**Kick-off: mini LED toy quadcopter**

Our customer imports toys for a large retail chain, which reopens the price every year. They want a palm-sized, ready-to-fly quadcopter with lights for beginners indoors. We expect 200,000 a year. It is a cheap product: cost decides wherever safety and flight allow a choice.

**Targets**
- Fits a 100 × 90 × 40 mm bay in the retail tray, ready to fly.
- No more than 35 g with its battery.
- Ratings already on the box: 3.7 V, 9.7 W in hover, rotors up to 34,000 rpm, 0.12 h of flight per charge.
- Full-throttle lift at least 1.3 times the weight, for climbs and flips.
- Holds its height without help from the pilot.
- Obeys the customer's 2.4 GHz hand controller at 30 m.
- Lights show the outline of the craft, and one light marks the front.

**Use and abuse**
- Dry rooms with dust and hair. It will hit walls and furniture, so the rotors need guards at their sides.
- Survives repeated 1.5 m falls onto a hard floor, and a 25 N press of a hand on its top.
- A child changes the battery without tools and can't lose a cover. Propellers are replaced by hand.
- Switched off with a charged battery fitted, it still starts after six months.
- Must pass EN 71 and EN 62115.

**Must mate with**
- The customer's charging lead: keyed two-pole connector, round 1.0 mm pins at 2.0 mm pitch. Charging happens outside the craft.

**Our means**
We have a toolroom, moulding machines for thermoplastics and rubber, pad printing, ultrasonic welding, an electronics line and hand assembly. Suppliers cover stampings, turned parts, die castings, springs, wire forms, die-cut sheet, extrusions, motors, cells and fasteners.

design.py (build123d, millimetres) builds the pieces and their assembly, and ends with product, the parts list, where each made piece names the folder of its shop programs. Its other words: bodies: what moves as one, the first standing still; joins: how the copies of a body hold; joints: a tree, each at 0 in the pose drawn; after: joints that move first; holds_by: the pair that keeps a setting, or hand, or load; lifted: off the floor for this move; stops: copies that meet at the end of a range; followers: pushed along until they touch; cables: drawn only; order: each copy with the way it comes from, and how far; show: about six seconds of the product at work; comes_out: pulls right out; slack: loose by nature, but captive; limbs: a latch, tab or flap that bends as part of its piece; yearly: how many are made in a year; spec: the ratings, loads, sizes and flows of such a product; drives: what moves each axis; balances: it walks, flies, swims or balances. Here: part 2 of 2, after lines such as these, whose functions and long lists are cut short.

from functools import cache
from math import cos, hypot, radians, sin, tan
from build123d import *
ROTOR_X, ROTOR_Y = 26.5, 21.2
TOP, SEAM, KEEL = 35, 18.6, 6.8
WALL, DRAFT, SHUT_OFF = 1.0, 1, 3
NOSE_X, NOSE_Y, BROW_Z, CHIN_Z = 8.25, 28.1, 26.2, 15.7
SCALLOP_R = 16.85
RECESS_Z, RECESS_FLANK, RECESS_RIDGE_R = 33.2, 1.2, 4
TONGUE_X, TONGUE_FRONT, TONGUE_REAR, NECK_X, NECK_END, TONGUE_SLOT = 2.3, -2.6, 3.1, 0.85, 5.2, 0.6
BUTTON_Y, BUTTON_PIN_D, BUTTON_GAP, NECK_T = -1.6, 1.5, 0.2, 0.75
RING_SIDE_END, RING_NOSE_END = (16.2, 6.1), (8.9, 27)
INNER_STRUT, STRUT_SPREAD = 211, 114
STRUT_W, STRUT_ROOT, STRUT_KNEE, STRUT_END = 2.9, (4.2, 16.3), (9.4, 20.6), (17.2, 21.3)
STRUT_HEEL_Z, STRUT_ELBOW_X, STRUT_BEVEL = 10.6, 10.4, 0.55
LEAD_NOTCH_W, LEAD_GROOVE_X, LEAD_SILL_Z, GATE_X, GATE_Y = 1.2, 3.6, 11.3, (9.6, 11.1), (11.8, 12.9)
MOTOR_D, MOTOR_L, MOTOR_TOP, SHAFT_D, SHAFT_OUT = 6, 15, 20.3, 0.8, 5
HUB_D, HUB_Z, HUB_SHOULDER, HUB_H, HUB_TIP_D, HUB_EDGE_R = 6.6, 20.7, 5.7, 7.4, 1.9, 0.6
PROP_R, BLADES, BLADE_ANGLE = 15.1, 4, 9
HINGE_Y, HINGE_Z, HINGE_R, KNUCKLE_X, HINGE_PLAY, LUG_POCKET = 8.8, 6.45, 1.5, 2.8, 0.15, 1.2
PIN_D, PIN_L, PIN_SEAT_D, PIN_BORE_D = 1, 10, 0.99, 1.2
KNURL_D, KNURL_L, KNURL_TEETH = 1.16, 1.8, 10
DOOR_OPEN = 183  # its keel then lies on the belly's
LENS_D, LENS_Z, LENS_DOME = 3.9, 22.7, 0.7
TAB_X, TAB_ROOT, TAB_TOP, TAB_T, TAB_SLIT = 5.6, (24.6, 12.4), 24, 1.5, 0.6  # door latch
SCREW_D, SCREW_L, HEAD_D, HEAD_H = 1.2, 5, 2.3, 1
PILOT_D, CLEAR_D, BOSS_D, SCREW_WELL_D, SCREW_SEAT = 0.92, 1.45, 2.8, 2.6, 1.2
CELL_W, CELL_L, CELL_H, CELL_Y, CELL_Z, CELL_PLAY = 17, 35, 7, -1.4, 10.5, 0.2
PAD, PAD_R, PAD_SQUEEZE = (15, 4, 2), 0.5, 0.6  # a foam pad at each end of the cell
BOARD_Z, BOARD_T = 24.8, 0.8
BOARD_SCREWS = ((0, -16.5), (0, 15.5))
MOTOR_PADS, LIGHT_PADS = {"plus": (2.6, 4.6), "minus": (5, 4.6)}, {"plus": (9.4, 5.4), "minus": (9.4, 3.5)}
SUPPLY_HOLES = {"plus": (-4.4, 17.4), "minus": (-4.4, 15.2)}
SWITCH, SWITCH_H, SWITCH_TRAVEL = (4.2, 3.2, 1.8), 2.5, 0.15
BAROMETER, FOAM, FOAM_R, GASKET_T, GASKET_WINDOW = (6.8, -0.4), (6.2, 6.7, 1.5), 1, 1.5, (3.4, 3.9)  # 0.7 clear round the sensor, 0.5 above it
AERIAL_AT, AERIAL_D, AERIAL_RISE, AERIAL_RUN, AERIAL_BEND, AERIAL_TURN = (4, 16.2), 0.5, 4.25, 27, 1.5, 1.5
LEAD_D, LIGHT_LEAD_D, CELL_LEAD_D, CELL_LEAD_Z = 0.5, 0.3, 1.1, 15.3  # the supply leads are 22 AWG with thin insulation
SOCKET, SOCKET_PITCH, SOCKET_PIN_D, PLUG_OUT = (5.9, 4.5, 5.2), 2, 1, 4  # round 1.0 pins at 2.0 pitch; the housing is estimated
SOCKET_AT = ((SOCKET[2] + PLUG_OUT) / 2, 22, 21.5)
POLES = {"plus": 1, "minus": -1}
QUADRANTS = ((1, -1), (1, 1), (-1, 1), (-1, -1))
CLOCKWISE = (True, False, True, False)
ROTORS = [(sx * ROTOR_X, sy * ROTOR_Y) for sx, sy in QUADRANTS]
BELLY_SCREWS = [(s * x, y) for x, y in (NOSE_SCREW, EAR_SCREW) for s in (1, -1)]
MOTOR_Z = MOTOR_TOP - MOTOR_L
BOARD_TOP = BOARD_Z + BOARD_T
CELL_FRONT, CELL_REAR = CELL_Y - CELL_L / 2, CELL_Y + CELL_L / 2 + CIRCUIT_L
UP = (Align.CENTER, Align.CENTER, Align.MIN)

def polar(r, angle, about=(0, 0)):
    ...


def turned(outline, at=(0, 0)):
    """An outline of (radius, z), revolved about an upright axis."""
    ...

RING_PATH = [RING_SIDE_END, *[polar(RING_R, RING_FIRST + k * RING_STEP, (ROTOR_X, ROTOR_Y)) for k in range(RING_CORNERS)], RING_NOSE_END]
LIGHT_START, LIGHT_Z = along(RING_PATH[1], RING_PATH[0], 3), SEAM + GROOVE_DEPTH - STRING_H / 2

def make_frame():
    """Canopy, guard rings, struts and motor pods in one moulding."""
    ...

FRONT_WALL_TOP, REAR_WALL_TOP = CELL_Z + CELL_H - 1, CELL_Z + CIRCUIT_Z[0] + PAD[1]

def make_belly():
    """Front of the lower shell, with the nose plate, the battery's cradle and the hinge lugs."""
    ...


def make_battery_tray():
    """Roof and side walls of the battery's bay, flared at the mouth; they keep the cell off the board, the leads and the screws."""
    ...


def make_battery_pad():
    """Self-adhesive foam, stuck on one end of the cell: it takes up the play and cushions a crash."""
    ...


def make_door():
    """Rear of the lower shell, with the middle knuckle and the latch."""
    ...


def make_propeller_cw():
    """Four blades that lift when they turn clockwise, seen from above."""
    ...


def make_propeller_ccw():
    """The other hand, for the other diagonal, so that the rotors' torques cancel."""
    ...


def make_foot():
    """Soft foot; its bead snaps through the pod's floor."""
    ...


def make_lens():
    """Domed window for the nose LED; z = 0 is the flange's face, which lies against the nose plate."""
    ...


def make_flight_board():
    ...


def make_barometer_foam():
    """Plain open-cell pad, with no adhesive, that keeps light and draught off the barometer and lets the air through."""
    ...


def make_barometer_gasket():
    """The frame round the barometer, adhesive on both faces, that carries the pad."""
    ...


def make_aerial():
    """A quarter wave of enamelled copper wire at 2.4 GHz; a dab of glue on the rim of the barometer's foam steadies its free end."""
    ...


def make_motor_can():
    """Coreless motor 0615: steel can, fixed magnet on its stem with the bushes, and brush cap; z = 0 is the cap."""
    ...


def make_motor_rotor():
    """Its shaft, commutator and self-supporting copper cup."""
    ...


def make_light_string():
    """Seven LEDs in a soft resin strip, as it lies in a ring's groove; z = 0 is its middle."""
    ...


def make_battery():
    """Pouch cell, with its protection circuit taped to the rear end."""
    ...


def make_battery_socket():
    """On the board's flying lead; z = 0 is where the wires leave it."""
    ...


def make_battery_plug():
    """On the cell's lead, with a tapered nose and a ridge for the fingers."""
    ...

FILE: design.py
def make_switch_body():
    with BuildPart() as p:
        Box(*SWITCH, align=UP)
        with Locations((0, 0, SWITCH[2] - 0.6 - SWITCH_TRAVEL)):
            Cylinder(1.3, 0.4 + SWITCH_TRAVEL, align=UP, mode=Mode.SUBTRACT)
            Cylinder(1.03, SWITCH[2], align=UP, mode=Mode.SUBTRACT)
    return p.part


def make_switch_button():
    z = SWITCH[2] - 0.6
    return turned([(0, z), (1.27, z), (1.27, z + 0.4), (1, z + 0.4), (1, SWITCH_H), (0, SWITCH_H)])


def make_screw():
    r, head = SCREW_D / 2, HEAD_D / 2
    with BuildPart() as p:
        add(turned([(0, -SCREW_L), (0.1, -SCREW_L), (r, 1 - SCREW_L), (r, 0), (head, 0), (head, 0.6), (0.75, HEAD_H), (0, HEAD_H)]))
        with Locations((0, 0, HEAD_H)):
            for turn in (0, 90):
                Box(1.3, 0.3, 1, rotation=(0, 0, turn), mode=Mode.SUBTRACT)
    return p.part


def make_hinge_pin():
    """Steel pin with a straight knurl at the end that goes in last."""
    with BuildPart() as p:
        Cylinder(PIN_D / 2, PIN_L, align=UP)
        chamfer(p.edges().filter_by(GeomType.CIRCLE), 0.1)
        with BuildSketch(Plane.XY.offset(PIN_L - KNURL_L - 0.1)):
            Polygon(*[polar((KNURL_D, PIN_D - 0.06)[k % 2] / 2, k * 180 / KNURL_TEETH) for k in range(2 * KNURL_TEETH)], align=None)
        extrude(amount=KNURL_L)
    return p.part


# ---------------------------------------------------------------- wiring

def lead(d, colour, way, quadrant=(1, 1), bodies=None):
    """A wire through (point, direction) pairs, given for the +x +y corner."""
    flip = lambda v: [v[0] * quadrant[0], v[1] * quadrant[1], v[2]]
    return {"d": d, "finish": f"{colour} plastic", "through": [[body, flip(point), flip(heading)] for body, (point, heading) in zip(bodies or ["frame"] * len(way), way)]}


def motor_lead(pole):
    """From the end cap up the pod's groove, along the inner strut, and over the tray in a slack bow to its pad."""
    v, (pad_x, pad_y) = -POLES[pole] * LEAD_D / 2, MOTOR_PADS[pole]
    rise, run_z = MOTOR_D / 2 + LEAD_D / 2 + 0.02, SEAM + 0.7
    loop = (rise + 0.1) / 2

    def on_strut(u, z, pitch):
        spot = polar(v, INNER_STRUT + 90, polar(u, INNER_STRUT, (ROTOR_X, ROTOR_Y)))
        return (*spot, z), (*polar(cos(radians(pitch)), INNER_STRUT), sin(radians(pitch)))

    gate_y = GATE_Y[0] + LEAD_D - v
    return [on_strut(rise - 2 * loop, MOTOR_Z, -90), on_strut(rise - loop, MOTOR_Z - loop, 0), on_strut(rise, MOTOR_Z, 90), on_strut(rise, LEAD_SILL_Z, 90),
            on_strut(rise + 0.8, LEAD_SILL_Z + 1.8, 48), on_strut(STRUT_KNEE[0] - 0.7, run_z - 1, 48), on_strut(STRUT_ELBOW_X + 0.6, run_z, 0), on_strut(SCALLOP_R - 1.2, run_z, 0),
            ((GATE_X[1], gate_y, run_z), (-1, 0, 0)), ((GATE_X[0], gate_y, run_z), (-1, 0, 0)),
            ((pad_x, pad_y + 4.5, run_z + 2), (0, -0.6, 0.8)), ((pad_x, pad_y, BOARD_Z - LEAD_D / 2), (0, -1, 0))]


def light_lead(pole):
    """From the LED string along the ring's groove, through the wall and up to its pad."""
    z, heading = LIGHT_Z + (LIGHT_LEAD_D / 2 + 0.02) * POLES[pole], tuple((Vector(RING_PATH[0]) - Vector(RING_PATH[1])).normalized())
    pad_x, pad_y = LIGHT_PADS[pole]
    return [((*LIGHT_START, z), heading), ((*RING_SIDE_END, z), heading), ((pad_x + 3.4, pad_y, (z + BOARD_Z) / 2), (-0.3, 0, 0.95)), ((pad_x, pad_y, BOARD_Z - LIGHT_LEAD_D / 2), (-1, 0, 0))]


def cell_lead(pole):
    """From the protection circuit over the door's wall, across the tail and up in a loop into the plug."""
    (x, y, z), bend = SOCKET_AT, 3 * CELL_LEAD_D
    y += POLES[pole] * SOCKET_PITCH / 2
    return [((y - CELL_REAR, CELL_REAR, CELL_LEAD_Z), (0, 1, 0)), ((0, y, CELL_LEAD_Z), (-1, 0, 0)), ((-x, y, z - 2 * bend), (-1, 0, 0)),
            ((-x - bend, y, z - bend), (0, 0, 1)), ((-x, y, z), (1, 0, 0))]


def supply_lead(pole):
    """The board's flying lead: it crosses above the tray and loops back into the socket, and so lets the connector be drawn clear of the body."""
    (x, y, z), (hole_x, hole_y), side, bend = SOCKET_AT, SUPPLY_HOLES[pole], POLES[pole], 3 * CELL_LEAD_D
    y += side * SOCKET_PITCH / 2
    return [((hole_x, hole_y, BOARD_Z), (0, 0, -1)), ((hole_x + bend, hole_y, z), (1, 0, 0)), ((x, y - 2 * bend, z), (1, 0, 0)),
            ((x + bend, y - bend, z + side * 0.6), (0, 1, 0)), ((x, y, z), (-1, 0, 0))]


if __name__ == "__main__":
    can, rotor, foot, lights, screw = make_motor_can(), make_motor_rotor(), make_foot(), make_light_string(), make_screw()
    cw, ccw, pad = make_propeller_cw(), make_propeller_ccw(), make_battery_pad()
    hubs = [Location((x, y, HUB_Z), BLADE_ANGLE) for x, y in ROTORS]
    ccw_hubs = [Location((x, y, HUB_Z), BLADE_ANGLE - 14) for x, y in ROTORS]
    assembly = Compound(children=[
        Location() * make_frame(),  # Frame-1
        Location() * make_belly(),  # Belly-1
        Location() * make_door(),  # Battery door-1
        Location((-PIN_L / 2, HINGE_Y, HINGE_Z), (0, 90, 0)) * make_hinge_pin(),  # Hinge pin-1
        Location((0, WALL - NOSE_Y - 0.04, LENS_Z), (90, 0, 0)) * make_lens(),  # Nose lens-1
        *[Location((x, y, 0)) * foot for x, y in ROTORS],  # Foot
        *[Location((x, y, MOTOR_Z)) * can for x, y in ROTORS[0::2]],  # Motor can
        *[Location((x, y, MOTOR_Z)) * rotor for x, y in ROTORS[0::2]],  # Motor rotor
        *[Location((x, y, MOTOR_Z)) * can for x, y in ROTORS[1::2]],  # Motor can CCW
        *[Location((x, y, MOTOR_Z)) * rotor for x, y in ROTORS[1::2]],  # Motor rotor CCW
        hubs[0] * cw,  # Blue propeller CW-1
        ccw_hubs[1] * ccw,  # Red propeller CCW-1
        hubs[2] * cw,  # Red propeller CW-1
        ccw_hubs[3] * ccw,  # Blue propeller CCW-1
        *[Location((0, 0, LIGHT_Z), turn) * lights for turn in ((180, 0, 0), (0, 0, 0), (0, 180, 0), (0, 0, 180))],  # LED string
        Location((0, 0, BOARD_Z)) * make_flight_board(),  # Flight board-1
        Location((0, BUTTON_Y, BOARD_TOP)) * make_switch_body(),  # Power switch-1
        Location((0, BUTTON_Y, BOARD_TOP)) * make_switch_button(),  # Power switch button-1
        Location((*BAROMETER, BOARD_TOP)) * make_barometer_gasket(),  # Barometer gasket-1
        Location((*BAROMETER, BOARD_TOP + GASKET_T)) * make_barometer_foam(),  # Barometer foam-1
        Location((*AERIAL_AT, BOARD_Z - 0.3), AERIAL_TURN) * make_aerial(),  # Aerial-1
        Location(SOCKET_AT, (0, 90, 90)) * make_battery_socket(),  # Battery socket-1
        Location(SOCKET_AT, (0, 90, 90)) * make_battery_plug(),  # Battery plug-1
        Location() * make_battery_tray(),  # Battery tray-1
        Location((0, CELL_FRONT, CELL_Z + CELL_H / 2), (90, 0, 0)) * pad,  # Battery pad-1
        Location((0, CELL_REAR, REAR_WALL_TOP - PAD[1] / 2), (-90, 0, 0)) * pad,  # Battery pad-2
        Location((0, CELL_Y, CELL_Z)) * make_battery(),  # Battery-1
        *[Location((x, y, BOARD_Z), (180, 0, 0)) * screw for x, y in BOARD_SCREWS],  # Screw
        *[Location((x, y, SEAM - SCREW_SEAT), (180, 0, 0)) * screw for x, y in BELLY_SCREWS],  # Screw
    ])

GREY, BLUE, RED = "#dcdcda plastic", "#2440d8 plastic", "#dc2428 plastic"
# Two kinds of motor, known by their leads; each turns its own way, seen from the shaft, with red or white on plus.
MOTOR = "coreless brushed DC motor 0615, 3.7 V, 17000 rpm/V, 1.15 ohm, 5 W"
MOTOR_CW, MOTOR_CCW = f"{MOTOR}, clockwise, red and blue leads", f"{MOTOR}, anticlockwise, white and black leads"
MOTOR_COLOURS = {True: {"plus": "red", "minus": "blue"}, False: {"plus": "white", "minus": "black"}}
LIGHT_COLOURS, CELL_COLOURS = {"plus": "white", "minus": "grey"}, {"plus": "red", "minus": "black"}
MOTORS = [(f"Motor can{kind}-{n}", f"Motor rotor{kind}-{n}") for n in (1, 2) for kind in ("", " CCW")]
SWITCH_NAME = "tactile switch PTS810 4.2 x 3.2, 1.6 N"
ROTOR_NAMES = ("front left rotor", "rear left rotor", "rear right rotor", "front right rotor")
PROPELLERS = ("Blue propeller CW-1", "Red propeller CCW-1", "Red propeller CW-1", "Blue propeller CCW-1")
FOUR = (1, 2, 3, 4)
ABOVE, BELOW = [0, 0, 1], [0, 0, -1]
BUTTON_PRESS, LATCH_PULL = 3.1, 8.7  # degrees until the switch bottoms, and until the barb is 0.3 clear
PLUG_PULL = 3.9  # until the plug is free
product = {
    "name": "Mini LED toy quadcopter",
    "yearly": 200000,
    "pieces": {
        "Frame": {"folder": "frame", "material": "PP", "finish": GREY},
        "Belly": {"folder": "belly", "material": "PP", "finish": GREY},
        "Battery door": {"folder": "door", "material": "PP", "finish": GREY},
        "Battery tray": {"folder": "battery_tray", "material": "PP", "finish": GREY},
        "Battery pad": {"folder": "battery_pad", "material": "foam", "finish": "black foam"},
        "Nose lens": {"folder": "lens", "material": "PC", "finish": "#34343a clear plastic"},
        "Foot": {"folder": "foot", "material": "TPE", "finish": "#c8c8c6 rubber"},
        "Blue propeller CW": {"folder": "propeller_cw", "material": "PP", "finish": BLUE},
        "Red propeller CW": {"folder": "propeller_cw", "material": "PP", "finish": RED},
        "Blue propeller CCW": {"folder": "propeller_ccw", "material": "PP", "finish": BLUE},
        "Red propeller CCW": {"folder": "propeller_ccw", "material": "PP", "finish": RED},
        "Flight board": {"folder": "flight_board", "material": "FR4", "finish": "green"},
        "Barometer foam": {"folder": "barometer_foam", "material": "foam", "finish": "black foam"},
        "Barometer gasket": {"folder": "barometer_gasket", "material": "foam", "finish": "black foam"},
        "Aerial": {"folder": "aerial", "material": "copper", "finish": "copper"},  # enamelled, and tinned at its foot
        "Motor can": {"bought": MOTOR_CW, "material": "steel", "finish": "nickel steel", "grams": 1.5},
        "Motor rotor": {"bought": MOTOR_CW, "material": "copper", "finish": "copper", "grams": 0.45},
        "Motor can CCW": {"bought": MOTOR_CCW, "material": "steel", "finish": "nickel steel", "grams": 1.5},
        "Motor rotor CCW": {"bought": MOTOR_CCW, "material": "copper", "finish": "copper", "grams": 0.45},
        "LED string": {"bought": "LED light string, 7 LEDs 0402 in soft resin, 3 V 20 mA", "material": "silicone", "finish": "clear", "grams": 0.07},
        "Power switch": {"bought": SWITCH_NAME, "material": "PA6", "finish": "steel", "grams": 0.05},
        "Power switch button": {"bought": SWITCH_NAME, "material": "PA6", "finish": "black plastic", "grams": 0.01},
        # The cell gives 12 A for good. Its protection circuit reads the thermistor, passes the 11.5 A of four stalled motors, and opens between 13 and 17 A, on a short.
        "Battery": {"bought": "LiPo pouch cell 701735, 3.7 V 0.35 Ah 35C, with 15 A protection circuit and thermistor", "material": "aluminium", "finish": "aluminium", "grams": 8.8},
        # The BT2.0 pair of small quadcopters: 9 A for good and 15 A in bursts.
        "Battery socket": {"bought": "keyed battery socket BT2.0 on a flying lead, two round 1.0 pins at 2.0 pitch, 9 A, 15 A burst", "material": "PA6", "finish": "white plastic", "grams": 0.12},
        "Battery plug": {"bought": "keyed battery plug BT2.0 for round 1.0 pins at 2.0 pitch, 9 A, 15 A burst", "material": "PA6", "finish": "white plastic", "grams": 0.1},
        "Hinge pin": {"bought": "knurled hinge pin 1 x 10", "material": "steel", "finish": "nickel steel", "grams": 0.06},
        "Screw": {"bought": "TAPPING 1.2x5"},
    },
    "bodies": {"frame": ["Frame-1"], "door": ["Battery door-1"], "switch": ["Power switch button-1"],
               "socket": ["Battery socket-1"], "plug": ["Battery plug-1"], "battery": ["Battery-1", "Battery pad-1", "Battery pad-2"],
               **{name: [rotor, propeller] for name, (_, rotor), propeller in zip(ROTOR_NAMES, MOTORS, PROPELLERS)}},
    # The motors are pressed between crush ribs, the LED strings are pinched by their traps, and the lens is also backed by two ribs of the canopy.
    # The tray is shut in between the belly's cradles and the canopy's keepers.
    "joins": [*[[can, "Frame-1", "press"] for can, _ in MOTORS],
              *[[f"Foot-{n}", "Frame-1", "snap"] for n in FOUR],
              *[[f"LED string-{n}", "Frame-1", "press"] for n in FOUR],
              *[[propeller, rotor, "press"] for (_, rotor), propeller in zip(MOTORS, PROPELLERS)],
              ["Hinge pin-1", "Belly-1", "press"], ["Nose lens-1", "Belly-1", "press"],
              ["Power switch-1", "Flight board-1", "solder"], ["Aerial-1", "Flight board-1", "solder"],
              ["Battery pad-1", "Battery-1", "glue"], ["Battery pad-2", "Battery-1", "glue"],
              ["Barometer gasket-1", "Flight board-1", "glue"], ["Barometer foam-1", "Barometer gasket-1", "glue"], ["Aerial-1", "Barometer foam-1", "glue"]],
    "joints": [*[{"name": name, "type": "hinge", "on": "frame", "moves": name, "at": [x, y, MOTOR_TOP], "axis": BELOW if cw else ABOVE}
                 for name, (x, y), cw in zip(ROTOR_NAMES, ROTORS, CLOCKWISE)],
               {"name": "door", "type": "hinge", "on": "frame", "moves": "door", "at": [0, HINGE_Y, HINGE_Z], "axis": [-1, 0, 0], "range": [0, DOOR_OPEN],
                "after": {"latch": LATCH_PULL}, "holds_by": ["Battery door-1", "Frame-1"], "lifted": True},
               {"name": "battery", "type": "slide", "on": "frame", "moves": "battery", "at": [0, CELL_Y, CELL_Z + CELL_H / 2], "axis": [0, 1, 0], "range": [0, 50],
                "after": {"door": DOOR_OPEN, "plug": PLUG_PULL}, "comes_out": True, "lifted": True},
               # The connector hangs free on its leads, which are long enough to draw it 15 out of the open tail; there the fingers have both halves by their flats.
               {"name": "socket", "type": "ball", "on": "frame", "moves": "socket", "at": list(SOCKET_AT), "axis": [1, 0, 0], "slack": True},
               {"name": "plug", "type": "slide", "on": "socket", "moves": "plug", "at": list(SOCKET_AT), "axis": [-1, 0, 0], "range": [0, PLUG_PULL],
                "after": {"door": DOOR_OPEN}, "comes_out": True, "holds_by": ["Battery plug-1", "Battery socket-1"], "lifted": True},
               {"name": "switch", "type": "slide", "on": "frame", "moves": "switch", "at": [0, BUTTON_Y, BOARD_TOP + SWITCH_H], "axis": BELOW, "range": [0, SWITCH_TRAVEL]}],
    "limbs": [{"name": "button", "of": "Frame-1", "box": [[-TONGUE_X - 0.2, TONGUE_FRONT - 0.2, BOARD_TOP + 1], [TONGUE_X + 0.2, NECK_END - 0.3, TOP]],
               "at": [0, NECK_END - 0.3, RECESS_Z - WALL / 2], "axis": [1, 0, 0], "range": [0, BUTTON_PRESS]},
              {"name": "latch", "of": "Battery door-1", "box": [[-TAB_X - 0.2, TAB_ROOT[0] - 1.5, TAB_ROOT[1] + 0.1], [TAB_X + 0.2, NOSE_Y + 1, TAB_TOP + 1]],
               "at": [0, *TAB_ROOT], "axis": [-1, 0, 0], "range": [0, LATCH_PULL]}],
    "followers": [{"joint": "switch", "between": ["Power switch button-1", "button"], "toward": -1}],
    "stops": [{"joint": "door", "at": DOOR_OPEN, "between": ["Battery door-1", "Belly-1"]}],
    # Each motor gives its rated torque at 45000 rpm, and its peak at a stall. The propeller takes 0.41 mN m at 27000 rpm in hover. In a climb at full throttle,
    # which lasts seconds, it takes 0.63 mN m at 34000 rpm, and the four lift 49 g (58 g on a full cell).
    "drives": [{"joint": name, "by": list(motor), "rated": 0.00045, "peak": 0.0016, "speed": 45000 * 6, "brake": False} for name, motor in zip(ROTOR_NAMES, MOTORS)],
    "balances": True,
    # Rails: VBAT, 3.7 V from the cell through its protection circuit, connector, flying lead J1 and shunt R23, feeds motors and lights: 2.4 A in hover, 5.7 A at full
    #        throttle on a full cell, 11.5 A for the moment of a start or stall (4.2 V over 0.07 ohm of source and four windings).
    #        3.0 V from regulator U6, 45 mA, feeds the nose LED, controller U1, radio U2, motion sensor U3, barometer U4, microphone U5 with its amplifier U8, and current amplifier U9.
    # Motors: each 1.4 A at full throttle and 3 A stalled, switched by its own 5 A MOSFET Q1 to Q4, on two leads through pod and inner strut to pads M1 to M4.
    #         U1 reads the shunt through U9; its firmware (not part of this design) holds the mean under 6.5 A, and stops all motors within 0.3 s of a jam.
    # Lights: each string 20 mA, switched by Q5 (left) or Q6 (right), on two leads along the ring's groove to pads J2 to J5.
    # Stop: button SW1 toggles latch U7, which switches U6 off without U1's help; pull-down resistors then hold all MOSFETs off, and the cell gives 20 microamperes.
    "cables": [*[lead(LEAD_D, MOTOR_COLOURS[cw][pole], motor_lead(pole), quadrant) for quadrant, cw in zip(QUADRANTS, CLOCKWISE) for pole in POLES],
               *[lead(LIGHT_LEAD_D, LIGHT_COLOURS[pole], light_lead(pole), quadrant) for quadrant in QUADRANTS for pole in POLES],
               *[lead(CELL_LEAD_D, CELL_COLOURS[pole], cell_lead(pole), bodies=("battery", "battery", "plug", "plug", "plug")) for pole in POLES],
               *[lead(CELL_LEAD_D, CELL_COLOURS[pole], supply_lead(pole), bodies=("frame", "frame", "frame", "socket", "socket")) for pole in POLES]],
    # Each motor's leads are threaded before it is pressed in. Once the board is screwed down, the motor and light leads are soldered to the pads
    # that face the iron, and pushed into their traps. The cell travels unplugged; the user plugs it in.
    # The flying lead is soldered to the loose board, and a bead of silicone round its root, which is not drawn, takes the bending
    "order": [{"put": ["Frame-1"]},
              {"put": [f"Foot-{n}" for n in FOUR], "from": BELOW, "travel": 5},
              *[{"put": list(motor), "from": ABOVE, "travel": 20} for motor in MOTORS],
              {"put": [f"LED string-{n}" for n in FOUR], "from": BELOW, "travel": 22},
              {"group": "board", "steps": [{"put": ["Flight board-1"]},
                                           {"put": ["Power switch-1", "Power switch button-1"], "from": ABOVE, "travel": 5},
                                           *[{"put": [name], "from": ABOVE, "travel": 5} for name in ("Barometer gasket-1", "Barometer foam-1", "Aerial-1")]]},
              {"put": ["@board"], "from": BELOW, "travel": 30},
              {"put": ["Screw-1", "Screw-2"], "from": BELOW, "travel": 30},
              {"group": "belly", "steps": [{"put": ["Belly-1"]}, {"put": ["Nose lens-1"], "from": [0, 1, 0], "travel": 5},
                                           {"put": ["Battery tray-1"], "from": ABOVE, "travel": 15}]},
              {"put": ["@belly"], "from": BELOW, "travel": 30},
              {"put": [f"Screw-{n}" for n in (3, 4, 5, 6)], "from": BELOW, "travel": 25},
              {"put": list(PROPELLERS), "from": ABOVE, "travel": 10},
              {"group": "pack", "steps": [{"put": ["Battery-1"]}, *[{"put": [f"Battery pad-{n}"], "from": [0, way, 0], "travel": 5} for n, way in ((1, -1), (2, 1))]]},
              {"put": ["@pack"], "from": [0, 1, 0], "travel": 52},
              {"group": "connector", "steps": [{"put": ["Battery socket-1"]}, {"put": ["Battery plug-1"], "from": [-1, 0, 0], "travel": PLUG_PULL}]},
              {"put": ["@connector"], "from": BELOW, "travel": 25},
              {"put": ["Battery door-1"], "from": [0, 1, 0], "travel": 25},
              {"put": ["Hinge pin-1"], "path": [[11, 0, 0], [0, 0, -10]]}],
    "show": [{"move": {"button": BUTTON_PRESS}, "seconds": 0.4}, {"move": {"button": 0}, "light": True, "seconds": 0.4},
             {"move": {name: 720 for name in ROTOR_NAMES}, "seconds": 1.5},
             {"move": {name: 4320 for name in ROTOR_NAMES}, "seconds": 3.7, "steady": True}],
    "spec": {"size": [90, 80, 35], "grams": 29, "volts": 3.7, "watts": 9.7, "run_hours": 0.12, "rpm": 34000},
}
